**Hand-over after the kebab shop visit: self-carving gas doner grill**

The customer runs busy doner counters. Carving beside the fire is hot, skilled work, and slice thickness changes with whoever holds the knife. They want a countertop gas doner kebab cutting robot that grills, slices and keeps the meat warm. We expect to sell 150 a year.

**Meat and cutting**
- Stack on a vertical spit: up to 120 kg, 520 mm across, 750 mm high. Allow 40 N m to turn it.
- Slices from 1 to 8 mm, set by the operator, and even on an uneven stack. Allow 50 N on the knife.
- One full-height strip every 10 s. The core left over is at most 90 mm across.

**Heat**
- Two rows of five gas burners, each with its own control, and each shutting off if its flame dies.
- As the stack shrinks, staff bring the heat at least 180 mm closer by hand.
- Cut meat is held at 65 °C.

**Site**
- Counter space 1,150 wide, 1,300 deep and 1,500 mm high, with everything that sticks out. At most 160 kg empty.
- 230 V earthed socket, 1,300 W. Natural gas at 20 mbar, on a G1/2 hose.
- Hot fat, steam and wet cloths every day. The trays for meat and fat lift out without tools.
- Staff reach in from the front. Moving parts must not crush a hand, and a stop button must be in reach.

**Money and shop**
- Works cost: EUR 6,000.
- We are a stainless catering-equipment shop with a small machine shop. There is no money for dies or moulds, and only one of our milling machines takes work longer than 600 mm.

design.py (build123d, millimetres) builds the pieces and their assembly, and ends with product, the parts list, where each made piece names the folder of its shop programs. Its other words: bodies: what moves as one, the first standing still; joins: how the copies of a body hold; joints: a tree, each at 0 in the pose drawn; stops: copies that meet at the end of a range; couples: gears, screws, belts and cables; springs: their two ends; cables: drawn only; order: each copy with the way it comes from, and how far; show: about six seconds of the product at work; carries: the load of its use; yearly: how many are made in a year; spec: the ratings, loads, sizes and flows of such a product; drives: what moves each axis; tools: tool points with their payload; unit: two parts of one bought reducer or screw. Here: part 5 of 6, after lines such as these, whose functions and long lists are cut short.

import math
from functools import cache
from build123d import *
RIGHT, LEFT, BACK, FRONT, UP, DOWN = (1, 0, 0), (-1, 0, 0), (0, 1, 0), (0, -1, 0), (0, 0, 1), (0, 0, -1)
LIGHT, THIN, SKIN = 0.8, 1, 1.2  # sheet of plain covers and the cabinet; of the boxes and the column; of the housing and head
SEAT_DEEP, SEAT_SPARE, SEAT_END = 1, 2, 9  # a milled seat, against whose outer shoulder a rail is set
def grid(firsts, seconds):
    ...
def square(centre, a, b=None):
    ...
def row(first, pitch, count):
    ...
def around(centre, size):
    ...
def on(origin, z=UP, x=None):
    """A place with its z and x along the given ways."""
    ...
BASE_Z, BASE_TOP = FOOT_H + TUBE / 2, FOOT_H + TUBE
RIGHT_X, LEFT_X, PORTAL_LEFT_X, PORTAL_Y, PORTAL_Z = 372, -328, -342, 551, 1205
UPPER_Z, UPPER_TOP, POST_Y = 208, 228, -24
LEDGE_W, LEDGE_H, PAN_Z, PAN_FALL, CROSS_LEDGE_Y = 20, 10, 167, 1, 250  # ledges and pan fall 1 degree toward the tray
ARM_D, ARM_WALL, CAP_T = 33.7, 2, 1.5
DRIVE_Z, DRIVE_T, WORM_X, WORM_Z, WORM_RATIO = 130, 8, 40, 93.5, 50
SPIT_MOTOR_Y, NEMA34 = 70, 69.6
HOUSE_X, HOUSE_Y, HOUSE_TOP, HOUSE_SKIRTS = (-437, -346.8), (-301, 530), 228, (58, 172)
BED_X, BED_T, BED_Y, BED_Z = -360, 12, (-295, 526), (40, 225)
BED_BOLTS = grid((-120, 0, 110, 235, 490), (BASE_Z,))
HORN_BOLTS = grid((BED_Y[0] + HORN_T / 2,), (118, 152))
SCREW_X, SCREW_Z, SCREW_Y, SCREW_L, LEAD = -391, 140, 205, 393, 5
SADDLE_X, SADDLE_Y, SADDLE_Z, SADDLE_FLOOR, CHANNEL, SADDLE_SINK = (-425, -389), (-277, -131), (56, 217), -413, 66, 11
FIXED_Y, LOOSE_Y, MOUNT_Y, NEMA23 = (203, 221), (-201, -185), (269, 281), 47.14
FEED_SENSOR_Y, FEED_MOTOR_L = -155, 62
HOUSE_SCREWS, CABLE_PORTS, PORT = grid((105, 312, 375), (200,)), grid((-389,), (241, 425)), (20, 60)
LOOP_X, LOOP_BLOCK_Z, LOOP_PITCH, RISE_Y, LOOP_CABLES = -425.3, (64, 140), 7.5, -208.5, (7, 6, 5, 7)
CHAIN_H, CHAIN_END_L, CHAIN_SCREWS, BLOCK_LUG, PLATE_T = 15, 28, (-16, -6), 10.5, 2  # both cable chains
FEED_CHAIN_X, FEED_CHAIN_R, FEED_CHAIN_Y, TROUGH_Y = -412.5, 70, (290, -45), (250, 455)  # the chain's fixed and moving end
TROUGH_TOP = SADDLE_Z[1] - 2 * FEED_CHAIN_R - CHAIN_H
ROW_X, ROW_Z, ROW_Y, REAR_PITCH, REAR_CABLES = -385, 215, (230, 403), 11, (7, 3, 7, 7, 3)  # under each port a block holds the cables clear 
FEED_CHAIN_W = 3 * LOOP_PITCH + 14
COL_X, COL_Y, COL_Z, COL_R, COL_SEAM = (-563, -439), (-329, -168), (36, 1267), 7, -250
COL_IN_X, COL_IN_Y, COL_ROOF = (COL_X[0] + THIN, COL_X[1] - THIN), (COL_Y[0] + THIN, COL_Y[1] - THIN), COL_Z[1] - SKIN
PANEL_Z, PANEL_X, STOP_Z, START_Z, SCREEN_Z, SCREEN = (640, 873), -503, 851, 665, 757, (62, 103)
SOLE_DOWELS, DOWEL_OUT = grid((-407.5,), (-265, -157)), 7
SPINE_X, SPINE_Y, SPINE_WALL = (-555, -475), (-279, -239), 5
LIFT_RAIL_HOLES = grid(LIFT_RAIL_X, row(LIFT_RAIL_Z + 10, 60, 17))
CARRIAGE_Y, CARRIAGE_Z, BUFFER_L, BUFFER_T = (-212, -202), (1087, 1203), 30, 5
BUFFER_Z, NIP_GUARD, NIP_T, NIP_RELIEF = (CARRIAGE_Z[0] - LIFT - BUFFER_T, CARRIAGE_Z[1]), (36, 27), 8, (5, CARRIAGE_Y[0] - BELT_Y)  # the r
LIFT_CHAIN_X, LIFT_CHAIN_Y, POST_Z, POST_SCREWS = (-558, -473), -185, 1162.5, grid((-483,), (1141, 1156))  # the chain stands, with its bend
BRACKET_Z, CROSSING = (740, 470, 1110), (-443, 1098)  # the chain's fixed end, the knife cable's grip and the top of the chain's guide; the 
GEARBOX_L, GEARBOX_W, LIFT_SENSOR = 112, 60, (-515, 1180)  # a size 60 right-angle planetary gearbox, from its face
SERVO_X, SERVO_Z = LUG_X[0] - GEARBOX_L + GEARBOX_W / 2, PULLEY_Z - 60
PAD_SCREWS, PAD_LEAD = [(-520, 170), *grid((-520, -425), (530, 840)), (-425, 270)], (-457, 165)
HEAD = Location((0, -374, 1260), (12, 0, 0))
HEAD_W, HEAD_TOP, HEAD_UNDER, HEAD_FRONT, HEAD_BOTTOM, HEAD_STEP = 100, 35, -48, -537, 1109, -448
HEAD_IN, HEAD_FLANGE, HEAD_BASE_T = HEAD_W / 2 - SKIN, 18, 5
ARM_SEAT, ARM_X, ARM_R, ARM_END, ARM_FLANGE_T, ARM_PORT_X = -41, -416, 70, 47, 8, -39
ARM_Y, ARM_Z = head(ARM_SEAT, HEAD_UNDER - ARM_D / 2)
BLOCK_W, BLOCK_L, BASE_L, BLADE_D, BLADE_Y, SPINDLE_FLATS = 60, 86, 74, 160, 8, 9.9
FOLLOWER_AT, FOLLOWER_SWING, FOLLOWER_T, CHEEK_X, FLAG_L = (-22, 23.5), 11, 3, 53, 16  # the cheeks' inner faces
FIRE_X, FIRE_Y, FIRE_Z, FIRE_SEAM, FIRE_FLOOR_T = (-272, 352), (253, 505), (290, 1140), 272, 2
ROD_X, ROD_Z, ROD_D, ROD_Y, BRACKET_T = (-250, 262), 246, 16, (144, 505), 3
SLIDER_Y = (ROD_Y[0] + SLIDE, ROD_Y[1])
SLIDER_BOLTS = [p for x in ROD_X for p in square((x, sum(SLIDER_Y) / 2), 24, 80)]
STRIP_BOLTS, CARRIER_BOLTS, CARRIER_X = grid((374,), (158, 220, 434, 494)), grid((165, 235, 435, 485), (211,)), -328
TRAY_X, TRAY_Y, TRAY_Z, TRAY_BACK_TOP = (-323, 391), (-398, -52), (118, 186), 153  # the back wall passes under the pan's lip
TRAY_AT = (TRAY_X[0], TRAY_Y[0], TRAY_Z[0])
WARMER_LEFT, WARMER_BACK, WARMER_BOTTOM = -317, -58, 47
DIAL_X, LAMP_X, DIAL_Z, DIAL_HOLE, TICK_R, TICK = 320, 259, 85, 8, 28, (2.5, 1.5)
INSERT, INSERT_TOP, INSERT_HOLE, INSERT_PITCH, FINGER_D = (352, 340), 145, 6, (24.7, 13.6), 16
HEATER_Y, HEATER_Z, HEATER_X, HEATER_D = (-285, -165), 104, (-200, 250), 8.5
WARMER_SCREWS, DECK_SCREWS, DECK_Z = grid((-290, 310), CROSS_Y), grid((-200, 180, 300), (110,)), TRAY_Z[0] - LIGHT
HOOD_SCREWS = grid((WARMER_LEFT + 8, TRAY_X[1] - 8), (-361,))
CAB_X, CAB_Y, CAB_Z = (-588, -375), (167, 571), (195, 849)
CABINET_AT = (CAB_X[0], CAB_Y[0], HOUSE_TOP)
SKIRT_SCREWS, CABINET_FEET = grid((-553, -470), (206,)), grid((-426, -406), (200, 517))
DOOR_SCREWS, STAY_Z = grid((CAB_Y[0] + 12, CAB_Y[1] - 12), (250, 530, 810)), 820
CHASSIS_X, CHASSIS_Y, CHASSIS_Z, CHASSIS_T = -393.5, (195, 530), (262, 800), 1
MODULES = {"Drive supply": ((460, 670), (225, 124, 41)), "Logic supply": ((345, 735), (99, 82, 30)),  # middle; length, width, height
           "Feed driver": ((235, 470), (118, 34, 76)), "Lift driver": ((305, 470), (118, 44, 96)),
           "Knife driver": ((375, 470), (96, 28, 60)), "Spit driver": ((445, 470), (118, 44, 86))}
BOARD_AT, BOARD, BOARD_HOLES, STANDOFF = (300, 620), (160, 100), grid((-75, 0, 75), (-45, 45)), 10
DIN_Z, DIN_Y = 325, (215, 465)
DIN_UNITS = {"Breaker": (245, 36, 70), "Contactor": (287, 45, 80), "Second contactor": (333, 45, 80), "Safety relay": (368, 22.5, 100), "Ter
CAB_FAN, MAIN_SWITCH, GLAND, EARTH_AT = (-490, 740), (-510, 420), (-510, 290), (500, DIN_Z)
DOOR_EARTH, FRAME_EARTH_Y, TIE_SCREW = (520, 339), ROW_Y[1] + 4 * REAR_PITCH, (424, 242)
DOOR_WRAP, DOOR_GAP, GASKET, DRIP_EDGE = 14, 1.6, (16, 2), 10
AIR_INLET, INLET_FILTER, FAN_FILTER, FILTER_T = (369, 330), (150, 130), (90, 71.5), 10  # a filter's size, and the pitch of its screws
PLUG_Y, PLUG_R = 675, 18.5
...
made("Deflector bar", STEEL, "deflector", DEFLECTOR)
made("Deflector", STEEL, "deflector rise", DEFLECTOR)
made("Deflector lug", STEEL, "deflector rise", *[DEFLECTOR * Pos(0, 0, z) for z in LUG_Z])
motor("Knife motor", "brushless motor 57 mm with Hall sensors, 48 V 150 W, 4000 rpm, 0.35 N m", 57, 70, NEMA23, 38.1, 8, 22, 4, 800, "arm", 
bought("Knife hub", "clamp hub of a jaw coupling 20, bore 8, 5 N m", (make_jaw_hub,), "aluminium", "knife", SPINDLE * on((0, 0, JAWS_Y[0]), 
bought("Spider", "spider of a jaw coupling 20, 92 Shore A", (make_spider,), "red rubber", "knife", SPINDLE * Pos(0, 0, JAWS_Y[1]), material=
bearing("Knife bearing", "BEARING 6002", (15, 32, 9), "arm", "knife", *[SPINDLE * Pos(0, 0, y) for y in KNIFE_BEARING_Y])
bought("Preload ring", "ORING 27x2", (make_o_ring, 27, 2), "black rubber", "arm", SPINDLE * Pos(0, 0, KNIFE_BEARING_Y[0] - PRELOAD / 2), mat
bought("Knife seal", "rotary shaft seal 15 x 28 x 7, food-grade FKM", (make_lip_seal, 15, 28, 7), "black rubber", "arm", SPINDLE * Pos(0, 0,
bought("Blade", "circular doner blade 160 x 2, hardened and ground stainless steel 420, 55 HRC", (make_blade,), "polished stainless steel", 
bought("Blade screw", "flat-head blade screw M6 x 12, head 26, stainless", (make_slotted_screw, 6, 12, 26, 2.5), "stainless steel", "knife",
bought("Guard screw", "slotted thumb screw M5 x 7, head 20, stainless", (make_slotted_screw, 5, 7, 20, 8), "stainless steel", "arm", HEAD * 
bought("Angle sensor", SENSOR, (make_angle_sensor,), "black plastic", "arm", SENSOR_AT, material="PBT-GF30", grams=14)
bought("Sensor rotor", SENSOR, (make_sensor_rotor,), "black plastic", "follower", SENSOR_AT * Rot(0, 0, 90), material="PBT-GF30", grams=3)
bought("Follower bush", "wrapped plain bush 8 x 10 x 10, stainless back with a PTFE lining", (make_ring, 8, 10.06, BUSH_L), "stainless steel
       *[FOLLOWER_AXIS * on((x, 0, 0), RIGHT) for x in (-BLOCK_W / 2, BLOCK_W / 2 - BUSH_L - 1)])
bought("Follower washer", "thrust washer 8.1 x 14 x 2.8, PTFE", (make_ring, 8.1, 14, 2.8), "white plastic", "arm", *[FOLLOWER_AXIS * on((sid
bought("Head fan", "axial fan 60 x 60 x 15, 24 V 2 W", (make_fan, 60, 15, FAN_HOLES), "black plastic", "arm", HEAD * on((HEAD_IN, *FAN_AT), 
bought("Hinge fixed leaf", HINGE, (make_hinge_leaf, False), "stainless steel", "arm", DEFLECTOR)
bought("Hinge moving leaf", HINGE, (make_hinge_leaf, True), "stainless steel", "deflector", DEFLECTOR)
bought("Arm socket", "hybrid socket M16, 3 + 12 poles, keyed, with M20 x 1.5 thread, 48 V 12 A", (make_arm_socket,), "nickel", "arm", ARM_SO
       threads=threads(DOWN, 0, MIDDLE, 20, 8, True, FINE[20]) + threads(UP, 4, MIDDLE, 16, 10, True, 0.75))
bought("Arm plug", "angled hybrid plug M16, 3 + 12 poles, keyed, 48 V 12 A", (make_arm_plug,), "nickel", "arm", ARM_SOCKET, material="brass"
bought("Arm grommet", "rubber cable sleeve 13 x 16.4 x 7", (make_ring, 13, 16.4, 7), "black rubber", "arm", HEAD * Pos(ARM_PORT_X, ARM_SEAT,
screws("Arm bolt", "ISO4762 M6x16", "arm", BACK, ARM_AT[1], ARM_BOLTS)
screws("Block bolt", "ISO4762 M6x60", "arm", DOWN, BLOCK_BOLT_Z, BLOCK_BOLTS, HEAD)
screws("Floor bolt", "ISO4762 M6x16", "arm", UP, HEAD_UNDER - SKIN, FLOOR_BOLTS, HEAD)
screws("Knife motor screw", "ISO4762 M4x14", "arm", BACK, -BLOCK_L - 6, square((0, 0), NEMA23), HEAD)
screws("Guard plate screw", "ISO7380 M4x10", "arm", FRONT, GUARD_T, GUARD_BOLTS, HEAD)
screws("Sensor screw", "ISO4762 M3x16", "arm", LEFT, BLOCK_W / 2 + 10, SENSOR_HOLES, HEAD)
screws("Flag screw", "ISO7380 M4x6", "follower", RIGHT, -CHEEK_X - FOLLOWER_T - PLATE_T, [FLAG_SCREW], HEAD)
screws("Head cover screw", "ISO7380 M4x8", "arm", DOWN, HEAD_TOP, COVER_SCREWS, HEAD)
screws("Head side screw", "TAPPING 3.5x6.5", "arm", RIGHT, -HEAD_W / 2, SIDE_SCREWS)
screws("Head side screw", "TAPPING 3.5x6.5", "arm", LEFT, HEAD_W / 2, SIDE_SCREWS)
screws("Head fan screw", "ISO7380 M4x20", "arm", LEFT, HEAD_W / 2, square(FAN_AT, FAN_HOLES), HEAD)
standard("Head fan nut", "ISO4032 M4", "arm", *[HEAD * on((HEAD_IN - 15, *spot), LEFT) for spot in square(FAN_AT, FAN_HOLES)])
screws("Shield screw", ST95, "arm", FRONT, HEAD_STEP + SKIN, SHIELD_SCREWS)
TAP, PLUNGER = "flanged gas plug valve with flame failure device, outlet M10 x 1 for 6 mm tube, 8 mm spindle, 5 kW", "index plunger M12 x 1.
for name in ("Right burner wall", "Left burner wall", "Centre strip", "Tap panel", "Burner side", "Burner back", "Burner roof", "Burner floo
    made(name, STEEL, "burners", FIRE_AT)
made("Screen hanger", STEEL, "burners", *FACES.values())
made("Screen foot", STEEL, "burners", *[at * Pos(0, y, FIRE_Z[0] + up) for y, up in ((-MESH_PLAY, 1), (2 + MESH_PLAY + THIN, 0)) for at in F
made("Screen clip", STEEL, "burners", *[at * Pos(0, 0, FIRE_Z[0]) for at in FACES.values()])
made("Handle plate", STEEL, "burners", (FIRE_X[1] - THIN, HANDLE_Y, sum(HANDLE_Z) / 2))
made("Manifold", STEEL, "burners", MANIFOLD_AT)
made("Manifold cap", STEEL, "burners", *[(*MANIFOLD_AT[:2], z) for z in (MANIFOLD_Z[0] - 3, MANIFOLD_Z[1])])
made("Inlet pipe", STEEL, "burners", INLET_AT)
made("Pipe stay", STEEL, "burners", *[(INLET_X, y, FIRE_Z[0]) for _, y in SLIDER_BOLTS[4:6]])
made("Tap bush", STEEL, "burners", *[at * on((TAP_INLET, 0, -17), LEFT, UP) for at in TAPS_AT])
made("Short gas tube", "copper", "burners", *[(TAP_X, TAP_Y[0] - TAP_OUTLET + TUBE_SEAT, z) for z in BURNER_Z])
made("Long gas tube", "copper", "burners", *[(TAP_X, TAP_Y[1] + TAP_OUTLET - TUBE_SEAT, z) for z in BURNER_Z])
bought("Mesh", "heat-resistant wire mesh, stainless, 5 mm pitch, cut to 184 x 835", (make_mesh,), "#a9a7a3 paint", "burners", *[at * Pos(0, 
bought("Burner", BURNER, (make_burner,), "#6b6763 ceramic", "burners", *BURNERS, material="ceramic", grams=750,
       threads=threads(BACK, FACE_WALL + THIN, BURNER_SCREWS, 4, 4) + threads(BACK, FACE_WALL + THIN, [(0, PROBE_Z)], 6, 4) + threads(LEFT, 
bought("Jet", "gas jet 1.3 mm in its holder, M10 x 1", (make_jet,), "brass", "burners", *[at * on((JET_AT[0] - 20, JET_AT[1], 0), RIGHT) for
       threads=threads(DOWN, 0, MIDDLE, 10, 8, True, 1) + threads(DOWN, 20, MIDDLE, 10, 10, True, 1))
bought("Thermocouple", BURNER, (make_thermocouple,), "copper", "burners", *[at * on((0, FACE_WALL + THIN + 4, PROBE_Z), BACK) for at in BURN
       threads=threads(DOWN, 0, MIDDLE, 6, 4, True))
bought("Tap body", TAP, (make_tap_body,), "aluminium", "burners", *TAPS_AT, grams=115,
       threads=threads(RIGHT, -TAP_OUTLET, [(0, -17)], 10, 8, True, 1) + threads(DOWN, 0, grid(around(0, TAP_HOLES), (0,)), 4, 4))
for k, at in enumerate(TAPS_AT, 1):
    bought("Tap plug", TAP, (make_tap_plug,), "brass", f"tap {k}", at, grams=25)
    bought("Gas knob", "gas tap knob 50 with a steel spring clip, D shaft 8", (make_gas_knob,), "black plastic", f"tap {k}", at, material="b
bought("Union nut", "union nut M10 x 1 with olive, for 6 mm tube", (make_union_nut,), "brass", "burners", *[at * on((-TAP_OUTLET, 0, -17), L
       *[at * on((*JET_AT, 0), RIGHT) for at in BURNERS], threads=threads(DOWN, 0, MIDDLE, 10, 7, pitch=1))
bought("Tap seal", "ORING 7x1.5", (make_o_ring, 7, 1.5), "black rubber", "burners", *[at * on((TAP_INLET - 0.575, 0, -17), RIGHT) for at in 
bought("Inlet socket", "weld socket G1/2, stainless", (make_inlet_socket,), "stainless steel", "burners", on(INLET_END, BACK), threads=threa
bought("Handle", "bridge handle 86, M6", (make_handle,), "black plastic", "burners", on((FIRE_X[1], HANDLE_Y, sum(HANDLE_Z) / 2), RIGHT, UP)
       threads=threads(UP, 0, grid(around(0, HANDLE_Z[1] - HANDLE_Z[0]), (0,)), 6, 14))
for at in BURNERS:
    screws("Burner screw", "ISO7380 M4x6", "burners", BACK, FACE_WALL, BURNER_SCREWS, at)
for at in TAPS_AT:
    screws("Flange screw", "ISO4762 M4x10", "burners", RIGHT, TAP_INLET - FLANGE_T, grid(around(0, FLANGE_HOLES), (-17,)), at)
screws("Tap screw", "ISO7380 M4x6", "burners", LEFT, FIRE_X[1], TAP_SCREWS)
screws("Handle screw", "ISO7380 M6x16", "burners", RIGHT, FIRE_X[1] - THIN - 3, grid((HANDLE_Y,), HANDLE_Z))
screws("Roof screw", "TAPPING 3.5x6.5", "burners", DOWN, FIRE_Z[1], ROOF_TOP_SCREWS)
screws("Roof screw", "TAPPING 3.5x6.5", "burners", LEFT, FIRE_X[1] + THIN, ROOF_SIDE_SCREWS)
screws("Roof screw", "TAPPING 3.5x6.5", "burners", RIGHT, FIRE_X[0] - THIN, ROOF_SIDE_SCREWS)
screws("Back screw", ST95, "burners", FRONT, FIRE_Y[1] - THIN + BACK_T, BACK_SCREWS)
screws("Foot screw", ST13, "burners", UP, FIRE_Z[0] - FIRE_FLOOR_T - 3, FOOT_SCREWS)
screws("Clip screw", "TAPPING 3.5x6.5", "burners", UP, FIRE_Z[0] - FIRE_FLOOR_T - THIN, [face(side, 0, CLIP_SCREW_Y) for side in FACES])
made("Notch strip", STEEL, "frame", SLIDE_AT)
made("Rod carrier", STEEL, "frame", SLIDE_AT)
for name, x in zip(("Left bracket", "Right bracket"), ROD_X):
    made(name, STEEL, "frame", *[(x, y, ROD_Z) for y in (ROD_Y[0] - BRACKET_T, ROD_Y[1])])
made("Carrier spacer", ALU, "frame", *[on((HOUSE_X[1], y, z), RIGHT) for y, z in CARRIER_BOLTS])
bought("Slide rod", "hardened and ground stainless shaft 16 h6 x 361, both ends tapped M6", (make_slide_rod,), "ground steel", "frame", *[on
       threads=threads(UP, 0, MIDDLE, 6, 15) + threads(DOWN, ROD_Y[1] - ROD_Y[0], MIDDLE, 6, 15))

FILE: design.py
made("Slider", ALU, "burners", *[(x, sum(SLIDER_Y) / 2, ROD_Z) for x in ROD_X])
bought("Ball bush", "linear ball bush 16 x 28 x 37, stainless with a steel cage, 774 N", (make_ring, ROD_D + 0.04, 28, 37), "ground steel", "burners",
       *[on((x, y, ROD_Z), BACK) for x in ROD_X for y in (SLIDER_Y[0] + 1, SLIDER_Y[1] - 38)], material="bearing steel", grams=70)
bought("Lock body", PLUNGER, (make_lock_body,), "stainless steel", "burners", LOCK * Pos(0, 0, LOCK_RISE), threads=threads(DOWN, 0, MIDDLE, 12, 27, True, 1.5))
bought("Lock pin", PLUNGER, (make_lock_pin,), "stainless steel", "lock", LOCK * Pos(0, 0, LOCK_RISE))
fine_nut("Lock nut", 12, 1.5, 17, 5, "burners", LOCK * Pos(0, 0, LOCK_RISE - 8))
screws("Slider screw", "ISO4762 M5x12", "burners", DOWN, FIRE_Z[0], SLIDER_BOLTS[:4])
screws("Pipe stay screw", "ISO4762 M5x16", "burners", DOWN, FIRE_Z[0] + BRACKET_T, SLIDER_BOLTS[4:])
screws("Bush set screw", "ISO4026 M4x4", "burners", UP, ROD_Z - SLIDER_UNDER, grid(ROD_X, around(sum(SLIDER_Y) / 2, BUSH_PITCH)))
screws("Strip screw", "ISO7380 M6x16", "frame", DOWN, UPPER_TOP + 4, STRIP_BOLTS)
screws("Carrier screw", "ISO7380 M6x30", "frame", LEFT, CARRIER_X, CARRIER_BOLTS)
screws("Rod screw", "ISO7380 M6x16", "frame", BACK, ROD_Y[0] - BRACKET_T, grid(ROD_X, (ROD_Z,)))
screws("Rod screw", "ISO7380 M6x16", "frame", FRONT, ROD_Y[1] + BRACKET_T, grid(ROD_X, (ROD_Z,)))
join("weld", "Notch strip", "Right bracket")
join("weld", "Rod carrier", "Left bracket")

# Pan and tray
THERMOSTAT, DIAL_AT = "capillary thermostat 30-110 C, 2 poles, with earth tag, 230 V 16 A", on((DIAL_X, TRAY_Y[0] + THIN, DIAL_Z), FRONT)
SWITCH_THREADS = threads(DOWN, 0, grid((-14, 14), (0,)), 4, 8)
made("Drip pan", STEEL, "frame", PAN)
made("Pan back", STEEL, "frame", PAN)
made("Pan collar", STEEL, "frame", PAN * Pos(0, 0, LIGHT))
for name in ("Tray", "Warmer wall", "Warmer deck", "Warmer floor"):
    made(name, STEEL, "frame", TRAY_AT)
made("Tray end", STEEL, "frame", *[(x, *TRAY_AT[1:]) for x in (TRAY_X[0], TRAY_X[1] - LIGHT)])
made("Tray insert", STEEL, "frame", *[(x, sum(TRAY_Y) / 2, INSERT_TOP) for x in around(sum(TRAY_X) / 2, INSERT[0] + 1)])
made("Heater bracket", STEEL, "frame", (HEATER_X[1], 0, BASE_TOP + THIN))
made("Heater rest", STEEL, "frame", (HEATER_X[0], 0, BASE_TOP + THIN))
bought("Heater", "tubular heater for air, 230 V 500 W", (make_heater,), "dark grey steel", "frame", (HEATER_X[1], sum(HEATER_Y) / 2, HEATER_Z), material="stainless steel", grams=300,
       threads=threads(RIGHT, 0, grid(around(0, HEATER_Y[1] - HEATER_Y[0]), (0,)), 12, 14, True, 1))
fine_nut("Heater nut", 12, 1, 17, 4, "frame", *[on((HEATER_X[1] + THIN, y, HEATER_Z), RIGHT) for y in HEATER_Y])
bought("Thermostat", THERMOSTAT, (make_switch_body, 40, 34), "zinc steel", "frame", DIAL_AT, material="steel", grams=60, threads=SWITCH_THREADS)
bought("Thermostat spindle", THERMOSTAT, (make_switch_shaft,), "zinc steel", "dial", DIAL_AT, material="steel")
bought("Bulb", "sensing bulb 6 x 90 of the thermostat", (make_stud, 6, 90), "copper", "frame", on((HEATER_X[1] + 10, BULB_Y, HEATER_Z), LEFT), grams=12)
bought("Bulb grommet", "silicone grommet for a 10 hole, bore 5.8", (make_grommet, 10, 5.8, THIN), "red rubber", "frame", on((HEATER_X[1], BULB_Y, HEATER_Z), RIGHT), material="silicone")
bought("Dial", "fluted control knob 50, D shaft 6", (make_dial,), "black plastic", "dial", DIAL_AT, material="PA6-GF30", grams=25)
bought("Dial cap", "aluminium cap 20 of the control knob", (make_stud, 20, 0.6), "aluminium", "dial", DIAL_AT * Pos(0, 0, 32.4))
bought("Limiter", "bimetal thermal cut-out 150 C, 230 V 16 A, manual reset", (make_limiter,), "aluminium", "frame", on((HEATER_X[1] + THIN, LIMITER_Y, HEATER_Z), RIGHT), grams=8)
bought("Lamp", "signal lamp 10 mm, green, 230 V", (make_button, 10, 14, 28), "green plastic", "frame", on((LAMP_X, TRAY_Y[0], DIAL_Z), FRONT), material="PC", grams=4, threads=threads(DOWN, 0, MIDDLE, 10, 12, True, 1))
fine_nut("Lamp nut", 10, 1, 13, 3, "frame", on((LAMP_X, TRAY_Y[0] + THIN, DIAL_Z), BACK))
bought("Gland", "cable gland M16 x 1.5, for 5 to 10 mm", (make_gland,), "grey plastic", "frame", on(point(BACK, WARMER_BACK, WARMER_PORT), BACK), on(point(BACK, CAB_Y[1], GLAND), BACK), material="PA6", grams=8,
       threads=threads(DOWN, 0, MIDDLE, 16, 8, True, 1.5))
fine_nut("Gland nut", 16, 1.5, 20, 4, "frame", on(point(BACK, WARMER_BACK - THIN, WARMER_PORT), FRONT), on(point(BACK, CAB_Y[1] - LIGHT, GLAND), FRONT))
screws("Thermostat screw", "ISO7380 M4x8", "frame", BACK, TRAY_Y[0], grid(around(DIAL_X, 28), (DIAL_Z,)))
screws("Limiter screw", "TAPPING 3.5x6.5", "frame", LEFT, HEATER_X[1] + 2 * THIN, grid(around(LIMITER_Y, 24), (HEATER_Z,)))
screws("Warmer screw", ST95, "frame", DOWN, BASE_TOP + THIN, WARMER_SCREWS)
screws("Deck screw", ST95, "frame", FRONT, WARMER_BACK + LIGHT, DECK_SCREWS)
screws("Hood screw", ST95, "frame", UP, WARMER_BOTTOM - THIN, HOOD_SCREWS)
join("weld", "Drip pan", "Pan collar", "Pan back")
join("weld", "Tray", "Tray end")
join("weld", "Warmer wall", "Warmer deck")
join("weld", "Warmer floor", "Heater bracket", "Heater rest")
join("rests", "Drip pan", "Pan ledge", "Cross ledge")
join("rests", "Warmer deck", "Tray")
join("rests", "Tray", "Tray insert")
join("press", "Bulb grommet", "Bulb")
join("press", "Thermostat spindle", "Dial-1")
join("press", "Dial-1", "Dial cap")

# Cabinet
MAIN, MAIN_AT = "rotary main switch, 2 poles, with earth terminal, 230 V 20 A", on(point(BACK, CAB_Y[1] - LIGHT, MAIN_SWITCH), BACK)
RATINGS = {"Drive supply": ("switching power supply on mounting lugs, 230 V in, 48 V 12.5 A 600 W, 85% efficient or better", 1200), "Logic supply": ("switching power supply on mounting lugs, 230 V in, 24 V 2.2 A 50 W, 85% efficient or better", 230),
           "Feed driver": ("closed-loop stepper driver 48 V 2.2 A, with current limit, stop input and alarm output", 280), "Lift driver": ("servo driver 48 V 20 A peak, with brake and alarm outputs and braking resistor", 450),
           "Knife driver": ("brushless motor driver 48 V 10 A peak, with brake input and alarm output", 220), "Spit driver": ("closed-loop stepper driver 48 V 8 A, with alarm output", 450),
           "Breaker": ("residual current breaker with overload protection, 230 V 10 A, 30 mA", 190), **dict.fromkeys(("Contactor", "Second contactor"), ("contactor 24 V coil, 3 poles, 25 A, with mirror contact", 330)),
           "Safety relay": ("two-channel safety relay 24 V, monitored start, with instant contacts and contacts delayed 1 s", 180), "Terminals": ("rail terminal block, 12 ways of 2.5 mm2 of which 4 are earth, 230 V 24 A", 120)}
for name in ("Cabinet shell", "Cabinet roof", "Cabinet floor", "Cabinet door", "Chassis plate"):
    made(name, STEEL, "frame", CABINET_AT)
made("Cabinet spacer", ALU, "frame", on((CAB_X[1], PORTAL_Y, STAY_Z), RIGHT))
BOARD_X = CHASSIS_X + CHASSIS_T - STANDOFF
made("Controller board", "FR4", "frame", on((BOARD_X, *BOARD_AT), LEFT))
for name, (spot, size) in MODULES.items():
    bought(name, RATINGS[name][0], (make_module, *size), "aluminium" if "supply" in name else "black paint", "frame", on((CHASSIS_X, *spot), LEFT, UP), material="aluminium", grams=RATINGS[name][1])
bought("Top-hat rail", "mounting rail EN 60715 35 x 7.5, 250 long", (make_din_rail,), "zinc steel", "frame", on((CHASSIS_X, sum(DIN_Y) / 2, DIN_Z), LEFT, UP), material="steel")
for name, (y, *size) in DIN_UNITS.items():
    bought(name, RATINGS[name][0], (make_din_unit, *size), "yellow plastic" if "Safety" in name else "light grey plastic", "frame", on((CHASSIS_X, y, DIN_Z), LEFT, UP), material="PA6 V0", grams=RATINGS[name][1])
bought("Cabinet fan", "axial fan 80 x 80 x 25, 24 V 2 W", (make_fan, 80, 25, FAN_FILTER[1]), "black plastic", "frame", on(point(BACK, CAB_Y[1] - LIGHT, CAB_FAN), FRONT), material="PBT-GF30", grams=80)
bought("Inlet filter", "louvred air filter 150 x 150 with mat, IP54", (make_filter, *INLET_FILTER), "light grey plastic", "frame", on((CAB_X[0], *AIR_INLET), LEFT), material="ABS", grams=120)
bought("Fan filter", "louvred air filter 90 x 90 with mat, IP54", (make_filter, *FAN_FILTER), "light grey plastic", "frame", on(point(BACK, CAB_Y[1], CAB_FAN), BACK), material="ABS", grams=45)
bought("Door gasket", "self-adhesive rubber strip 16 x 2, cut to length", (make_door_gasket,), "black rubber", "frame", *[(DOOR_IN, y, 0) for y, _ in DOOR_SCREWS[::3]], material="rubber NBR")
bought("Tie saddle", "cable tie saddle 50 x 8, screwed on", (make_tie_saddle,), "black plastic", "frame", on((CAB_X[1] - LIGHT, *TIE_SCREW), LEFT), material="PA6")
bought("Main switch", MAIN, (make_switch_body, 44, 50), "grey plastic", "frame", MAIN_AT, material="PA6 V0", grams=90, threads=SWITCH_THREADS)
bought("Main switch spindle", MAIN, (make_switch_shaft,), "zinc steel", "main switch", MAIN_AT, material="steel")
place("Dial", "main switch", MAIN_AT)
standard("Standoff", f"STANDOFF M3x{STANDOFF}", "frame", *[on((CHASSIS_X + CHASSIS_T, y, z), LEFT) for y, z in BOARD_SCREWS])
bought("Port grommet", "edge grommet for an opening of 20 x 60, NBR", (make_port_grommet,), "black rubber", "frame", *[(*port, HOUSE_TOP) for port in CABLE_PORTS], material="rubber NBR")
bought("Mains plug", "earthed mains plug CEE 7/7, 230 V 16 A", (make_mains_plug,), "black plastic", "frame", on((GLAND[0], PLUG_Y, PLUG_R), BACK), material="PVC")
EARTHS = [on((*WARMER_EARTH, BASE_TOP + THIN)), on((CHASSIS_X, *EARTH_AT), LEFT), on((DOOR_IN, *DOOR_EARTH), RIGHT), on((LEFT_X, FRAME_EARTH_Y, BASE_TOP))]
bought("Earth stud", "weld stud M4 x 12, stainless", (make_earth_stud,), "stainless steel", "frame", *EARTHS, threads=threads(UP, 1, MIDDLE, 4, 11, True))
standard("Earth nut", "ISO4032 M4", "frame", *[at * Pos(0, 0, 1) for at in EARTHS])
screws("Board screw", "ISO7380 M3x8", "frame", RIGHT, BOARD_X - BOARD_T, BOARD_SCREWS)
screws("Module screw", ST95, "frame", RIGHT, CHASSIS_X - 2, MODULE_SCREWS)
screws("Top-hat screw", ST95, "frame", RIGHT, CHASSIS_X - 1, DIN_SCREWS)
screws("Cabinet fan screw", "ISO4762 M4x40", "frame", FRONT, CAB_Y[1] + FILTER_T, square(CAB_FAN, FAN_FILTER[1]))
standard("Cabinet fan nut", "ISO4032 M4", "frame", *[on(point(BACK, CAB_Y[1] - LIGHT - 25, spot), FRONT) for spot in square(CAB_FAN, FAN_FILTER[1])])
screws("Filter screw", "TAPPING 3.5x16", "frame", RIGHT, CAB_X[0] - FILTER_T, square(AIR_INLET, INLET_FILTER[1]))
screws("Tie screw", "TAPPING 3.5x6.5", "frame", LEFT, CAB_X[1], [TIE_SCREW])
screws("Main switch screw", "ISO7380 M4x8", "frame", FRONT, CAB_Y[1], grid(around(MAIN_SWITCH[0], 28), MAIN_SWITCH[1:]))
screws("Skirt screw", ST95, "frame", BACK, CAB_Y[0], SKIRT_SCREWS)
screws("Skirt screw", ST95, "frame", FRONT, CAB_Y[1], SKIRT_SCREWS)
screws("Cabinet screw", "TAPPING 3.5x6.5", "frame", DOWN, HOUSE_TOP + THIN, CABINET_FEET)
screws("Stay screw", "ISO7380 M6x25", "frame", RIGHT, CAB_X[1] - LIGHT, [(PORTAL_Y, STAY_Z)])
screws("Door screw", ST95, "frame", RIGHT, CAB_X[0], DOOR_SCREWS)
join("weld", "Cabinet shell", "Cabinet roof", "Chassis plate")
join("weld", "Warmer floor", "Earth stud-1")
join("weld", "Chassis plate", "Earth stud-2")
join("weld", "Cabinet door", "Earth stud-3")
join("glue", "Cabinet door", "Door gasket")
join("weld", "Left rail", "Earth stud-4")
join("press", "Chassis plate", "Standoff")  # clinched
join("snap", "Top-hat rail", *DIN_UNITS)
join("press", "Main switch spindle", "Dial-2")

# ---------------------------------------------------------------- order of assembly
def axis_of(copy, way=UP):
    """Where one of a copy's own axes points in the machine."""
    name, _, number = copy.rpartition("-")
    at = AT[name][int(number) - 1]
    return [round(v, 4) + 0.0 for v in (at * Pos(way)).position - at.position]


def first(*names):
    return [{"put": each(*names)}]


def put(way, travel, *names):
    """One step for each piece; a list goes in as one unit."""
    return [{"put": each(*name) if isinstance(name, list) else each(name), "from": list(way), "travel": travel} for name in names]


def lead(name, *moves):
    return [{"put": each(*name) if isinstance(name, list) else each(name), "path": [list(move) for move in moves]}]


def drive(*names, way=UP, travel=45):
    """Screws, nuts and plugs come along their own axes."""
    steps = {}
    for copy in each(*names):
        steps.setdefault((copy.rpartition("-")[0], tuple(axis_of(copy, way))), []).append(copy)
    return [{"put": alike, "from": list(along), "travel": travel} for (_, along), alike in steps.items()]


def aside(steps, shift, *names):
    """Pieces that run on rails are pushed out of the way for these steps."""
    return [{**step, "aside": dict.fromkeys(each(*names), list(shift))} for step in steps]


def group(name, *steps):
    return [{"group": name, "steps": [step for part in steps for step in part]}]


def rings(name, k=1):
    return [f"{name} outer ring-{k}", f"{name} inner ring-{k}"]


def scaled(way, length):
    return [round(v * length, 2) for v in way]


HEAD_UP, MEAT = axis_of("Head base-1"), axis_of("Head base-1", BACK)
HEAD_DOWN, MOTOR_SIDE = scaled(HEAD_UP, -1), axis_of("Head base-1", FRONT)
COVERED_RAIL_SCREWS = [copy for copy, (_, z) in zip(each("Lift rail screw"), LIFT_RAIL_HOLES) if z > CARRIAGE_Z[0] - 10]
OPEN_RAIL_SCREWS = [copy for copy in each("Lift rail screw") if copy not in COVERED_RAIL_SCREWS]
TUBES = each("Short gas tube", "Long gas tube")
HORN_SCREWS = each("Bed screw")[len(BED_BOLTS):][:len(HORN_BOLTS)]
ORDER = [
    *first("Rear cross tube"), *put(RIGHT, 60, "Right rail"), *put(FRONT, 60, "Left rail", "Bed horn", "Bearer"), *put(UP, 60, "Middle cross tube", "Front cross tube", "Drive post", "Front bed post", "Rear bed post", "Front post", "Right post", "Left post"),
    *put(UP, 80, "Drive plate", "Portal beam", *POST_CAPS), *put(LEFT, 60, "Pan ledge-2"), *put(RIGHT, 60, "Pan ledge-1"), *put(UP, 40, "Cross ledge"), *put(RIGHT, 60, "Upper rail"), *drive(*END_CAPS, way=DOWN),
    *drive("Earth stud-4", "Earth nut-4", "Foot nut", "Bed nut", "Clamp nut", "Strip nut", "Stay nut", "Hole plug"), *put(DOWN, 40, "Foot"),
    # spit drive
    *group("spit shaft", first("Spit shaft"), put(DOWN, 160, "Taper bearing inner ring")),
    *group("spit bearing", first("Bearing housing"), put(UP, 60, "Taper bearing outer ring"), put(UP, 200, "@spit shaft"), put(DOWN, 120, rings("Steady bearing")), put(UP, 60, "Spit seal"), put(RIGHT, 40, "Reducer key")),
    *put(UP, 150, "@spit bearing"), *put(DOWN, 150, ["Reducer case", "Worm wheel", "Worm"]), *drive("Reducer screw"), *put(DOWN, 40, "Shaft washer"), *drive("Shaft screw"),
    *lead(["Spit motor stator", "Spit motor rotor"], (0, 40, 0), (0, 0, 150)), *drive("Spit motor screw", travel=130),
    # feed axis and column; they are joined on a stand, where the sole's bolts are in reach
    *group("lift drive", first("Gearbox case", "Gearbox output", "Gearbox pinion"), put(DOWN, 60, ["Lift motor stator", "Lift motor rotor"]), drive("Lift motor screw")),
    *group("idler", first("Idler"), put(LEFT, 30, rings("Idler bearing")), put(RIGHT, 30, "Bearing spacer", rings("Idler bearing", 2))),
    *group("carriage", first("Carriage"), put(FRONT, 30, "Home dog"), put(BACK, 30, "Chain post", "Cable block-2"), drive("Dog screw", "Post screw", "Carriage block screw"),
           put(BACK, 30, "Lift chain end-2"), drive("Chain screw-7", "Chain screw-8")),
    *group("column", first("Column sole"), put(UP, 40, "Spine", "Column crown"), put(DOWN, 30, "Cable shoe"), put(BACK, 90, "Gearbox lug", "Idler lug", "Nip guard"), put(FRONT, 130, "Chain bracket"), put(BACK, 40, "Chain guide"),
           put(UP, 30, "Sole dowel"), drive("Spine grommet", way=DOWN),
           lead(["Lift rail", "Lift block"], (0, SEAT_DEEP, 0), (0, 0, -NIP_T / 2), (0, 100, 0)), put(BACK, 100, "Lift buffer", "Home switch-2"), drive(*OPEN_RAIL_SCREWS), aside(drive(*COVERED_RAIL_SCREWS), (0, 0, -300), "Lift block"), drive("Lift switch screw"),
           put(RIGHT, 30, "Lift chain end-1", "Cable block-1"), drive("Chain screw-5", "Chain screw-6", "Cable block screw-1"), put(LEFT, 140, "@lift drive"), drive("Gearbox screw"),
           put(RIGHT, 60, "Drive pulley"), drive("Pulley set screw"), put(RIGHT, 70, "Idler washer-1", "Idler spacer", "@idler", "Idler shim", "Idler axle"), put(LEFT, 90, "Idler washer-2", "Idler nut"),
           # the belt is led round both pulleys, its ends are clamped, and the idler is drawn up
           put(BACK, 80, "@carriage"), drive("Carriage screw"), [{"put": each("Lift belt"), "in_place": "wound"}], put(RIGHT, 80, "Belt block", "Belt clamp"), drive("Belt clamp screw")),
    *group("chain plate", first("Chain plate"), put(DOWN, 30, "Feed chain end-2"), drive("Chain screw-3", "Chain screw-4")),
    *group("trough", first("Chain trough"), put(UP, 30, "Feed chain end-1"), drive("Chain screw-1", "Chain screw-2")),
    *group("ball screw", first("Ball screw", "Ball nut"), put(FRONT, 120, "Nut block"), drive("Ball nut screw", "Nut nipple"), put(FRONT, 80, "Feed bumper-1", "Loose support", rings("Loose bearing"), "Circlip"),
           put(BACK, 100, "Feed bumper-2", "Fixed support", rings("Thrust bearing"), rings("Thrust bearing", 2), "Bearing cap"), drive("Bearing cap screw"), put(BACK, 60, "Screw spacer", "Screw lock nut", "Coupling")),
    *group("saddle", first("Saddle"), drive("Rail nipple"), put(UP, 30, "@chain plate"), drive("Chain plate screw")),
    *group("feed", first("Feed bed"), put(LEFT, 40, "Feed rail", "Home switch-1"), drive("Feed rail screw", "Feed switch screw"), put(FRONT, 200, ["Feed block-2", "Feed block-4"], ["Feed block-1", "Feed block-3"]),
           put(LEFT, 80, "@ball screw"), put(BACK, 60, "Motor mount"), drive("Support screw"), put(BACK, 250, ["Feed motor stator", "Feed motor rotor"]), drive("Feed motor screw", travel=130),
           put(LEFT, 100, "@trough"), drive("Trough screw", travel=100), put(LEFT, 60, "@saddle"), drive("Saddle screw", "Nut block screw"), put(LEFT, 30, "Loop block"), drive("Loop screw"),
           put(LEFT, 100, "Front port block", "Rear port block"), drive("Port block screw", travel=100),
           lead("@column", (0, 0, -DOWEL_OUT - 1), (-200, 0, 0)), drive("Sole bolt")),
    *put(LEFT, 60, "@feed"), *lead(HORN_SCREWS, (-45, 0, 0), (0, -80, 0)), *drive(*[copy for copy in each("Bed screw") if copy not in HORN_SCREWS]),
    *group("housing", first("Housing cover"), put(FRONT, 40, "Housing front"), put(BACK, 40, "Housing end"), drive("Hatch stud")), *put(UP, 260, "@housing"), *drive("Housing screw"),
    # cabinet
    *group("cabinet", first("Cabinet shell"), put(UP, 30, "Cabinet roof"), put(DOWN, 620, "Chassis plate"), put(RIGHT, 12, "Standoff"), put(DOWN, 60, "Cabinet floor"), drive("Skirt screw"),
           put(LEFT, 260, *MODULES, "Controller board", "Top-hat rail"), drive("Module screw", "Board screw", "Top-hat screw"),
           put(LEFT, 260, *DIN_UNITS, "Earth stud-2", "Earth nut-2"), lead("Cabinet fan", (0, -30, 0), (-160, 0, 0)), put(BACK, 20, "Fan filter"), drive("Cabinet fan screw", "Cabinet fan nut"), lead(["Main switch", "Main switch spindle"], (0, -50, 0), (-140, 0, 0)), drive("Main switch screw"),
           put(BACK, 40, "Dial-2", "Gland-2"), put(FRONT, 30, "Gland nut-2")),
    *group("door", first("Cabinet door"), drive("Earth stud-3", "Earth nut-3"), put(RIGHT, 20, "Door gasket"), put(LEFT, 20, "Inlet filter"), drive("Filter screw")),
    *put(UP, 60, "@cabinet"), *lead("Cabinet screw", (0, 0, 20), (-200, 0, 0)), *lead("Port grommet", (0, 0, 20), (-220, 0, 0)), *put(LEFT, 220, "Tie saddle"), *drive("Tie screw"),
    *put(BACK, 60, "Cabinet spacer"), *lead("Stay screw", (-40, 0, 0), (0, -60, 0), (-220, 0, 0)), *put(LEFT, 40, "Feed hatch"), *lead("@door", (0, 0, -DRIP_EDGE), (-40, 0, 0)), *drive("Door screw", "Hatch washer", "Hatch nut"), *put(UP, 40, "Mains plug"),
    # warmer
    *group("warmer", first("Warmer floor"), put(UP, 80, "Heater bracket", "Heater rest", "Earth stud-1", "Earth nut-1"), lead("Heater", (-36, 0, 0), (0, 0, 60)), drive("Heater nut"), put(RIGHT, 20, "Bulb grommet"), put(RIGHT, 100, "Bulb"),
           put(RIGHT, 20, "Limiter"), drive("Limiter screw", travel=15), put(BACK, 30, "Gland-1"), put(FRONT, 20, "Gland nut-1")),
    *group("hood", first("Warmer wall"), put(UP, 20, "Warmer deck"), lead(["Thermostat", "Thermostat spindle"], (0, 36, 0), (0, 0, -80)), drive("Thermostat screw"),
           put(FRONT, 50, "Dial-1", "Dial cap", "Lamp"), drive("Lamp nut", travel=30)),
    *put(FRONT, 400, "@warmer"), *drive("Warmer screw"), *put(UP, 100, "@hood"), *drive("Deck screw"), *drive("Hood screw", travel=20),
    # burner box
    *group("notch strip", first("Notch strip"), put(FRONT, 20, "Right bracket-1"), put(BACK, 20, "Right bracket-2")),
    *group("rod carrier", first("Rod carrier"), put(FRONT, 20, "Left bracket-1"), put(BACK, 20, "Left bracket-2")),
    *put(UP, 60, "@notch strip"), *drive("Strip screw"), *put(RIGHT, 30, "Carrier spacer"), *put(UP, 100, "@rod carrier"), *drive("Carrier screw"),
    # the gas train is built on a jig with its burners, and tested for leaks
    *[step for k in range(1, 11) for step in group(f"burner {k}", first(f"Burner-{k}", f"Thermocouple-{k}"), drive(f"Jet-{k}", travel=20))],
    *[step for k, tube in enumerate(TUBES) for step in group(f"tube {k + 1}", first(tube), [{"put": each("Union nut")[k::len(TUBES)], "along": tube}])],
    *group("gas train", first("Manifold"), put(DOWN, 20, "Manifold cap-1"), put(UP, 20, "Manifold cap-2"), put(LEFT, 20, "Inlet pipe"), put(DOWN, 20, "Pipe stay"), put(BACK, 20, "Inlet socket"), drive("Tap bush", travel=20),
           drive("Tap seal", way=DOWN, travel=10), *[put(axis_of(f"Tap body-{k}", LEFT), 20, [f"Tap body-{k}", f"Tap plug-{k}"]) for k in range(1, 11)], drive("Flange screw", travel=30),
           *[put(axis_of(f"Tap body-{k}", LEFT), 20, f"@tube {k}") for k in range(1, 11)], *[put(axis_of(f"Jet-{k}", DOWN), 20, f"@burner {k}") for k in range(1, 11)]),
    *[step for k in (1, 2) for step in group(f"screen {k}", first(f"Mesh-{k}"), drive(f"Screen hanger-{k}", way=BACK)) + group(f"clip {k}", first(f"Screen foot-{k}"), drive(f"Screen clip-{k}", way=FRONT))],
    *group("tap panel", first("Tap panel"), put(RIGHT, 30, "Handle"), put(LEFT, 30, "Handle plate"), drive("Handle screw")),
    *group("burner box", first("Burner floor"), put(UP, 40, "Right burner wall", "Left burner wall", "Screen foot-3", "Screen foot-4"), put(FRONT, 40, "Centre strip"), put(LEFT, 60, "Burner side"), put(BACK, 260, "@gas train"), drive("Burner screw", travel=20),
           put(DOWN, 60, "Lock plate", "Slider"), drive("Slider screw", "Pipe stay screw", travel=20), put(FRONT, 60, ["Ball bush-1", "Ball bush-3"]), put(BACK, 60, ["Ball bush-2", "Ball bush-4"]), drive("Bush set screw"), put(FRONT, 400, "Slide rod"),
           lead("@tap panel", (23, 0, 0), (0, -20, 0), (100, 0, 0)), drive("Foot screw", "Tap screw", "Gas knob"),
           put(UP, 860, "@screen 1", "@screen 2"), *[put(axis_of(f"Mesh-{k}", FRONT), 60, f"@clip {k}") for k in (1, 2)], drive("Clip screw"),
           put(UP, 40, "Burner roof"), drive("Roof screw"), put(BACK, 60, "Burner back"), drive("Back screw"), put(axis_of("Lock body-1"), 80, ["Lock body", "Lock pin"]), drive("Lock nut", way=DOWN)),
    *lead("@burner box", (4, 0, 4), (0, 0, 80), (0, -1000, 0)), *drive("Rod screw"),
    # arm and head
    # each hub is clamped on its shaft outside the block; the jaws plug together as the motor goes on
    *group("spindle", first("Spindle"), put(MOTOR_SIDE, 50, rings("Knife bearing")), put(MEAT, 50, "Race spacer", rings("Knife bearing", 2)), put(MOTOR_SIDE, 30, "Knife hub-1", "Spider")),
    *group("knife motor", first("Knife motor stator", "Knife motor rotor"), put(MEAT, 30, "Knife hub-2")),
    *group("knife", first("Spindle block"), put(MOTOR_SIDE, 110, "@spindle", "Preload ring", "Bearing sleeve", "@knife motor"), drive("Knife motor screw"), put(MEAT, 40, "Knife seal"),
           put(LEFT, 30, "Follower bush-1"), put(RIGHT, 30, "Follower bush-2", ["Angle sensor", "Sensor rotor"]), drive("Sensor screw")),
    *group("guard", first("Guard band"), put(MOTOR_SIDE, 20, "Guard lug"), put(MEAT, 20, "Guard face")),
    *group("follower shaft", first("Follower shaft"), put(LEFT, 20, "Shaft flag")),
    *group("deflector", first("Deflector bar"), put(axis_of("Deflector-1", BACK), 20, "Deflector lug"), put(axis_of("Deflector-1", FRONT), 20, "Deflector")),
    *group("head side", first("Head right side"), put(RIGHT, 40, ["Hinge fixed leaf", "Hinge moving leaf"]), put(axis_of("Deflector-1", FRONT), 60, "@deflector"), put(LEFT, 30, "Head fan"), drive("Head fan screw", "Head fan nut")),
    *group("arm", first("Knife arm"), put(BACK, 20, "Arm flange"), put(RIGHT, 20, "Arm cap-3"), put(HEAD_UP, 20, "Head base", "Spring eye"), put(MEAT, 40, "Chute"), put(HEAD_UP, 40, "Arm grommet", "@knife"),
           put(BACK, 30, "Arm socket"), put(HEAD_DOWN, 80, "Head floor"), drive("Floor bolt"), drive("Block bolt", travel=100),
           lead("Head cover", (0, 0, 1), (0, -200, 0)), drive("Head cover screw"), lead("Head left side", (-4, 0, 0), scaled(HEAD_UP, 160)), put(RIGHT, 80, "@head side"), drive("Head side screw"),
           put(MEAT, 60, "Follower"), put(HEAD_UP, 30, "Follower washer"), put(LEFT, 130, "@follower shaft"), drive("Flag screw"), put(MEAT, 40, "Guard plate"), drive("Guard plate screw"), put(LEFT, 30, "Follower spring"),
           put(MEAT, 40, "Blade", "Blade screw"), put(HEAD_UP, 120, "@guard"), drive("Guard screw"),
           lead("Head shield", (0, 2, 0), (0, 0, -120)), drive("Shield screw")),
    *put(FRONT, 220, "Column front"), *put(FRONT, 300, "@arm"), *drive("Arm bolt", "Arm plug"),
    # the column's other covers
    *group("control panel", first("Control panel"), put(BACK, 40, "Screen stud", "Screen", "Screen nut"), put(FRONT, 70, ["Stop body", "Stop head"], "Start button"), put(BACK, 60, "Stop nut", "Start nut")),
    *group("column back", first("Column back"), put(UP, 30, "Column cap"), put(DOWN, 60, "Pillar floor"), drive("Pillar screw"), put(BACK, 30, "Pad grommet", "Safety pad"), drive("Pad screw")),
    *put(BACK, 220, "@column back"), *drive("Column screw"), *put(LEFT, 60, "Lift hood"), *drive("Hood foot screw", "Lift hood screw"), *drive("Cap screw"), *put(FRONT, 80, "@control panel"), *drive("Panel screw"),
    # what comes off for washing, and the top arm
    *group("pan", first("Drip pan"), put(UP, 30, "Pan collar"), put(BACK, 20, "Pan back")), *lead("@pan", (0, 0, SQUARE_TOP + 1 - PAN_Z), (0, -1000, 0)),
    *group("hub", first("Spit hub"), put(UP, 40, "Drive pin")), *put(UP, 80, "@hub"),
    *group("tray", first("Tray"), put(LEFT, 20, "Tray end-1"), put(RIGHT, 20, "Tray end-2"), put(UP, 100, "Tray insert")), *put(FRONT, 400, "@tray"),
    *group("spit", first("Spit bar"), put(DOWN, 120, "Spit disc", "Spit collar")), *lead("@spit", (0, 0, SPIGOT_L + 1), (300, 0, 0)),
    *group("top arm", first("Top arm"), put(FRONT, 20, "Arm cap-1"), put(BACK, 20, "Arm cap-2"), put(UP, 60, "Pin sleeve")), *group("drop pin", first("Drop pin"), put(DOWN, 30, "Spit bush")),
    *put(UP, 60, "Top clamp"), *drive("Clamp washer", "Clamp bolt"), *put(FRONT, 100, "@top arm"), *drive("Clamp screw"), *put(UP, 120, "@drop pin")]

# ---------------------------------------------------------------- cables
# 230 V 10 A: plug, cord, main switch, breaker, terminals; from there the two supplies, and the tray's thermostat, cut-out and 500 W heater, with its lamp.
# 48 V 12.5 A: drive supply, two contactors in series, the four drivers.
# The stop button or the safety pad opens the safety relay. At once its instant contacts stop the feed driver (within 3 mm) and brake the blade (0.55 s), and the board ramps the other axes down;
# after 1 s the relay drops both contactors and the lift brake's 24 V. The column can then be pushed back by hand.
# The contactors' mirror contacts lie in the relay's reset loop, so that a welded one prevents a start.
# 24 V 2.2 A: logic supply to the board (J1) and the safety relay, and through the relay to the lift driver's brake output. 5 V 0.3 A: the board's regulator.
# Each driver's alarm output goes back to the board by the driver's own plug; any alarm stops all four axes.
# Feed motor (2 A) and its encoder: feed driver (2.2 A, set to 1.2), one hybrid cable; board J2. Feed home switch: board J7.
# Lift motor (18 A peak), its brake and its serial encoder: lift driver, one hybrid cable with a screened pair for the encoder; board J3.
# Knife motor (10 A peak) and Hall sensors: knife driver, hybrid cable through both chains to the arm's plug; its spare cores take the head's fan to board J4.
# Follower's angle sensor: a 24 V loop of 4 to 20 mA on a screened, twisted pair of its own in that cable, to board J4. Under 3.6 mA (a broken core) or over 21 mA (a short) all four axes stop.
# Spit motor (4 A) and its encoder: spit driver (8 A), one hybrid cable; board J5.
# Screen: board J6, by the screen cable, whose spare cores take the start button and the lift's home switch. Cabinet fan: board J8.
# Stop button and safety pad, in series: both channels of the safety relay, by their own cable, whose spare pair takes the start button's second contact for the reset; the relay reports to board J9.
# Earth: the cord to the chassis plate's stud, unswitched; from the terminals one wire each to the door, the frame and the warmer.
# Where spare cores go on to a second part, the branch is drawn from the first part's terminals
# Each burner's thermocouple holds its own gas valve open, and needs no supply.
BEND, CABLES = 3.25, []  # a fixed bend's radius, in diameters
PORT_Z, DIP_Z, REAR_Y = 255, 60, row(ROW_Y[1], REAR_PITCH, len(REAR_CABLES))
GREY, BLACK, ORANGE, EARTH = "grey rubber", "black rubber", "orange rubber", "green rubber"


def run(body, d, corners):
    """Points of a cable that follows corners on one body; a fourth number is a corner's own radius."""
    points = [Vector(c[:3]) for c in corners]
    ways = [(b - a).normalized() for a, b in zip(points, points[1:])]
    through = [(points[0], ways[0])]
    for p, corner, u, v in zip(points[1:], corners[1:], ways, [*ways[1:], ways[-1]]):
        reach = (*corner, BEND * d)[3] * math.tan(math.radians(u.get_angle(v)) / 2)
        through += [(p - u * reach, u), (p + v * reach, v)]
    return [[body, [round(c, 2) for c in p], [round(c, 3) + 0.0 for c in way]] for k, (p, way) in enumerate(through) if k == 0 or (p - through[k - 1][0]).length > 0.5]


def cable(d, finish, **runs):
    """Between two bodies the cable is free."""
    CABLES.append({"d": d, "finish": finish, "through": [p for body, corners in runs.items() for p in run(body, d, corners)]})


def within(frame, *corners):
    return [tuple((frame * Pos(c)).position) for c in corners]


def terminal(name, across=0, up=0):
    """A terminal on the front of a unit in the cabinet, or a header of the board."""
    if name in HEADERS:
        return within(AT["Controller board"][0], (*HEADERS[name], BOARD_T))[0]
    if name in DIN_UNITS:
        y, _, height = DIN_UNITS[name]
        return (CHASSIS_X - height, y + across, DIN_Z + up)
    (y, z), (length, _, height) = MODULES[name]
    return (CHASSIS_X - height + 8, y + across, z - length / 2 + 6)


def lane(end, k):
    """The point before a terminal, in one of the cabinet's wiring lanes."""
    return (-512 - 7 * k, *end[1:])


def patch(d, finish, k, start, end):
    cable(d, finish, frame=[start, lane(start, k), lane(end, k), end])


def out_of_cabinet(start, k, y):
    """From a terminal down to a port in the cabinet's floor."""
    return [start, lane(start, k), lane((0, y, PORT_Z), k), (ROW_X, y, PORT_Z)]


# In the cabinet
SWITCH_BACK = CAB_Y[1] - LIGHT - 50
cable(8, BLACK, frame=[(GLAND[0], PLUG_Y, PLUG_R), (GLAND[0], PLUG_Y - 45, PLUG_R), (GLAND[0], PLUG_Y - 45, GLAND[1]), (GLAND[0], 485, GLAND[1]), (GLAND[0], 485, 412), (GLAND[0], SWITCH_BACK, 412)])
cable(6, BLACK, frame=[(-500, SWITCH_BACK, 435), (-500, 257, 435), (-500, 257, DIN_Z + 12), terminal("Breaker", 12, 12)])
patch(6, BLACK, 8, terminal("Breaker", -9, -14), terminal("Terminals", -28, -14))
patch(6, BLACK, 6, terminal("Terminals", 14, 14), terminal("Drive supply", 40))
patch(5, BLACK, 6, terminal("Terminals", 0, 14), terminal("Logic supply", 28))
patch(6, ORANGE, 2, terminal("Drive supply", -40), terminal("Contactor", 14, 0))
patch(6, ORANGE, 3, terminal("Contactor", -14, 15), terminal("Second contactor", -14, -15))
for k, name in enumerate(("Feed driver", "Lift driver", "Knife driver", "Spit driver")):
    patch(5, ORANGE, 4 + k, terminal("Second contactor", 10 * k - 15, 15), terminal(name, -9))
    patch(4, GREY, k % 2, terminal(f"J{k + 2}"), terminal(name, -3))
patch(4, GREY, 8, terminal("Logic supply", -28), terminal("J1"))
patch(4, GREY, 1, terminal("Logic supply", -14), terminal("Safety relay", 5, 15))
patch(4, GREY, 8, terminal("Safety relay", -5, 6), terminal("Lift driver", -17))
patch(3, GREY, 2, terminal("Safety relay", 5, 6), terminal("Knife driver", 2))
patch(3, GREY, -1, terminal("Safety relay", -5, -9), terminal("Feed driver", 2))
patch(4, GREY, 9, terminal("Safety relay", -5, -3), terminal("Second contactor", 14, -3))
patch(4, GREY, 5, terminal("Safety relay", 5, -8), terminal("Contactor", -12, -8))
patch(4, GREY, 8, terminal("Safety relay", -5, 15), terminal("J9"))
cable(3, BLACK, frame=[(CAB_FAN[0], 557, CAB_FAN[1] - 40), (CAB_FAN[0], 557, 660), (CAB_FAN[0], *terminal("J8")[1:]), terminal("J8")])
cable(3, EARTH, frame=[terminal("Terminals", 30), (-455, 447, DIN_Z), (-455, 475, DIN_Z), (CHASSIS_X - 7, 475, DIN_Z), (CHASSIS_X - 7, EARTH_AT[0] - 2, DIN_Z)])
cable(3, EARTH, frame=[(-496, SWITCH_BACK, 408), (-496, EARTH_AT[0], 408), (-496, *EARTH_AT), (CHASSIS_X - 12, *EARTH_AT)])
cable(3, EARTH, frame=[terminal("Terminals", 30, 14), (-480, 447, DOOR_EARTH[1]), (-480, 480, 365), (-556, 480, 365), (-556, *DOOR_EARTH), (DOOR_IN + 12, *DOOR_EARTH)])
cable(3, EARTH, frame=[*out_of_cabinet(terminal("Terminals", 30, -14), 0, FRAME_EARTH_Y), (ROW_X, FRAME_EARTH_Y, 150), (LEFT_X, FRAME_EARTH_Y, 150), (LEFT_X, FRAME_EARTH_Y, BASE_TOP + 12)])

# Through the low housing
PLUG_Z = SCREW_Z + 32.5
cable(7, ORANGE, frame=[*out_of_cabinet(terminal("Feed driver", 9), 7, REAR_Y[0]), (ROW_X, REAR_Y[0], PLUG_Z), (ROW_X, MOUNT_Y[1] + FEED_MOTOR_L - 4, PLUG_Z)])
cable(7, ORANGE, frame=[*out_of_cabinet(terminal("Spit driver", 12), 1, REAR_Y[2]), (ROW_X, REAR_Y[2], WORM_Z + 47), (WORM_X, REAR_Y[2], WORM_Z + 47), (WORM_X, SPIT_MOTOR_Y + 96, WORM_Z + 47)])
cable(3, GREY, frame=[*out_of_cabinet(terminal("J7"), 5, REAR_Y[1]), (ROW_X, REAR_Y[1], 205), (BED_X - 2, REAR_Y[1], 177), (BED_X - 2, FIXED_Y[0] - 8, 177), (BED_X - 2, FIXED_Y[0] - 21, SCREW_Z), (BED_X - 2, FEED_SENSOR_Y + 20, SCREW_Z)])

CHAIN_LOW, CHAIN_HIGH, CHAIN_FAR = TROUGH_TOP + CHAIN_H / 2, SADDLE_Z[1] - CHAIN_H / 2, FEED_CHAIN_Y[0] + FEED_CHAIN_R + 3
RISING, FALLING = (LIFT_CHAIN_X[0] + CHAIN_H / 2, LIFT_CHAIN_Y), (LIFT_CHAIN_X[1] - CHAIN_H / 2, LIFT_CHAIN_Y)


def feed_chain(x):
    return [(x, FEED_CHAIN_Y[0], CHAIN_LOW), (x, CHAIN_FAR, CHAIN_LOW, FEED_CHAIN_R), (x, CHAIN_FAR, CHAIN_HIGH, FEED_CHAIN_R), (x, FEED_CHAIN_Y[0], CHAIN_HIGH)]


for x in around(FEED_CHAIN_X, FEED_CHAIN_W - CHAIN_H):
    cable(CHAIN_H, "black plastic", frame=feed_chain(x), column=[(x, FEED_CHAIN_Y[1] + y, CHAIN_HIGH) for y in (10, 0)])
cable(CHAIN_H, "black plastic", column=[(*RISING, BRACKET_Z[0] + z) for z in (0, 10)], arm=[(*FALLING, POST_Z + z) for z in (5, 0)])


def to_column(k, d, finish, start, lane_number, up, **more):
    """The four cables to the column pass the coupling, lie side by side in the feed's chain, go down the saddle and through the shoe, and rise in the column."""
    port, y, across, high = ROW_Y[0] + LOOP_PITCH * k, RISE_Y + LOOP_PITCH * k, FEED_CHAIN_X + LOOP_PITCH * (k - 1.5), CHAIN_HIGH - LOOP_PITCH * k
    dip, x, wall = DIP_Z - BEND * d, LOOP_X - 2 * BEND * d, BED_X - 9
    cable(d, finish, frame=[*out_of_cabinet(start, lane_number, port), (ROW_X, port, 205), (wall, port, 170), (wall, port, 112), (across, port - 24 - 2 * k, CHAIN_LOW), *feed_chain(across)[1:]],
          column=[(across, FEED_CHAIN_Y[1], CHAIN_HIGH), (across, -86, CHAIN_HIGH), (LOOP_X, -116, high), (LOOP_X, y, high), (LOOP_X, y, dip), (x, y, dip), (x, y, up[0]),
                  *[tuple(y if c is None else c for c in p) for p in up[1:]]], **more)


SERVO_PLUG, SCREEN_IN, RISER_Y, CROSS_CABLE_Y = (SERVO_X + 34.5, SERVO_Z - 88), (COL_Y[0] + 8, SCREEN_Z - 50), COL_IN_Y[1] - 4.8, CARRIAGE_Y[1] + CHAIN_H / 2
ARM_AXIS, KNIFE_PLUG = HEAD_UNDER - ARM_D / 2, (-BLOCK_L - 57, -33)
to_column(0, 7, ORANGE, terminal("Lift driver", 10), 9, [DIP_Z + BEND * 7, (SERVO_PLUG[0], None, DIP_Z + BEND * 7), (SERVO_PLUG[0], None, SERVO_PLUG[1])])
to_column(1, 6, GREY, terminal("J6"), 3, [110, (-466, SCREEN_IN[0], 110), (-484, SCREEN_IN[0], 400), (-484, *SCREEN_IN)])
to_column(2, 5, "yellow rubber", terminal("Safety relay", 0, -15), 5, [125, (-458, -297, 125), (-458, -297, STOP_Z), (PANEL_X + 10.5, -297, STOP_Z)])
to_column(3, 7, ORANGE, terminal("Knife driver", 7), 4, [100, (-474, RISER_Y, 150), (-474, RISER_Y, 262), (RISING[0], RISER_Y, 262), (RISING[0], RISER_Y, 380), (*RISING, 430), (*RISING, BRACKET_Z[0])],
          arm=[(*FALLING, POST_Z), (*FALLING, 1131), (FALLING[0], CROSS_CABLE_Y, CROSSING[1]), (ARM_X, CROSS_CABLE_Y, CROSSING[1]), (ARM_X, CROSS_CABLE_Y, ARM_Z - 22)])
cable(7, ORANGE, arm=[(ARM_X, CARRIAGE_Y[0], ARM_Z), (ARM_X, ARM_Y, ARM_Z, ARM_R),
                      *within(HEAD, (ARM_PORT_X, ARM_SEAT, ARM_AXIS), (ARM_PORT_X, ARM_SEAT, -19), (ARM_PORT_X, -69, -19), (ARM_PORT_X, -103, KNIFE_PLUG[1]), (ARM_PORT_X, *KNIFE_PLUG), (-10, *KNIFE_PLUG))])

# In the column and the head
x, y = LIFT_SENSOR[0], sum(SPINE_Y) / 2
cable(3, GREY, column=[(x, SPINE_Y[1] + 4, LIFT_SENSOR[1] - 20), (x, SPINE_Y[1] + 4, SENSOR_PORT_Z[0] - 2), (x, y, SENSOR_PORT_Z[0] - 2), (x, y, SENSOR_PORT_Z[1]), (x, SCREEN_IN[0], SENSOR_PORT_Z[1]), (x - 7, SCREEN_IN[0], 640), (x - 7, *SCREEN_IN)])
cable(3, GREY, column=[(PANEL_X, PANEL_Y + 24, START_Z - 5), (PANEL_X, -287, START_Z - 5), (-532, -287, START_Z - 5), (-532, -297, STOP_Z), (PANEL_X - 10.5, -297, STOP_Z)])
for x in around(PANEL_X, 6):
    cable(2, GREY, column=[(x, PANEL_Y + 24, START_Z), (x, -292, START_Z), (x, -292, 720), (x, COL_Y[0] + 13, 720)])
x, z = PAD_LEAD
cable(4, "yellow rubber", column=[(x, COL_Y[1] + 2, z), (x, -200, z), (-448, -240, z), (-448, -297, z), (-448, -297, STOP_Z + 30), (PANEL_X, -297, STOP_Z + 30), (PANEL_X, -297, STOP_Z + 10.5)])
x, y, z = BLOCK_W / 2 + 7, KNIFE_PLUG[0] + 14, HEAD_TOP - 4
cable(3, GREY, arm=within(HEAD, (x, FOLLOWER_AT[0] - 11, 20), (x, -70, 20), (x, -100, z), (x, y, z), (-32, y, z), *[(end, KNIFE_PLUG[0] - 7, KNIFE_PLUG[1]) for end in (-32, -10)]))
for shift, finish in ((0, BLACK), (-3, "red rubber")):
    cable(1.5, finish, arm=within(HEAD * Pos(0, shift, 0), (10, *KNIFE_PLUG), (15, *KNIFE_PLUG), (28, -135, -40.5), (HEAD_IN - 15, -135, -40.5)))

# Tray heater
STAT_BACK, HEATER_END = TRAY_Y[0] + THIN + 34, HEATER_X[1] + 32
x, z = WARMER_PORT
cable(7, BLACK, frame=[*out_of_cabinet(terminal("Terminals", 14, -14), 0, REAR_Y[3]), (ROW_X, REAR_Y[3], 125), (x, REAR_Y[3], 125), (x, 300, z), (x, -110, z), (334, -110, z), (334, STAT_BACK, z)])
cable(3, "brown rubber", frame=[(313, STAT_BACK, 98), (313, LIMITER_Y - 4, 98), (290, LIMITER_Y - 4, HEATER_Z), (HEATER_X[1] + 13, LIMITER_Y - 4, HEATER_Z)])
cable(3, "brown rubber", frame=[(HEATER_X[1] + 13, LIMITER_Y + 4, HEATER_Z), (296, LIMITER_Y + 4, HEATER_Z), (296, HEATER_Y[1], HEATER_Z), (HEATER_END, HEATER_Y[1], HEATER_Z)])
cable(3, "blue rubber", frame=[(HEATER_END, HEATER_Y[0], HEATER_Z), (305, HEATER_Y[0], HEATER_Z), (305, -340, 94), (305, STAT_BACK, 94)])
cable(4, BLACK, frame=[(LAMP_X, TRAY_Y[0] + 28, DIAL_Z), (LAMP_X, -345, DIAL_Z), (315, -345, DIAL_Z), (315, STAT_BACK, DIAL_Z)])
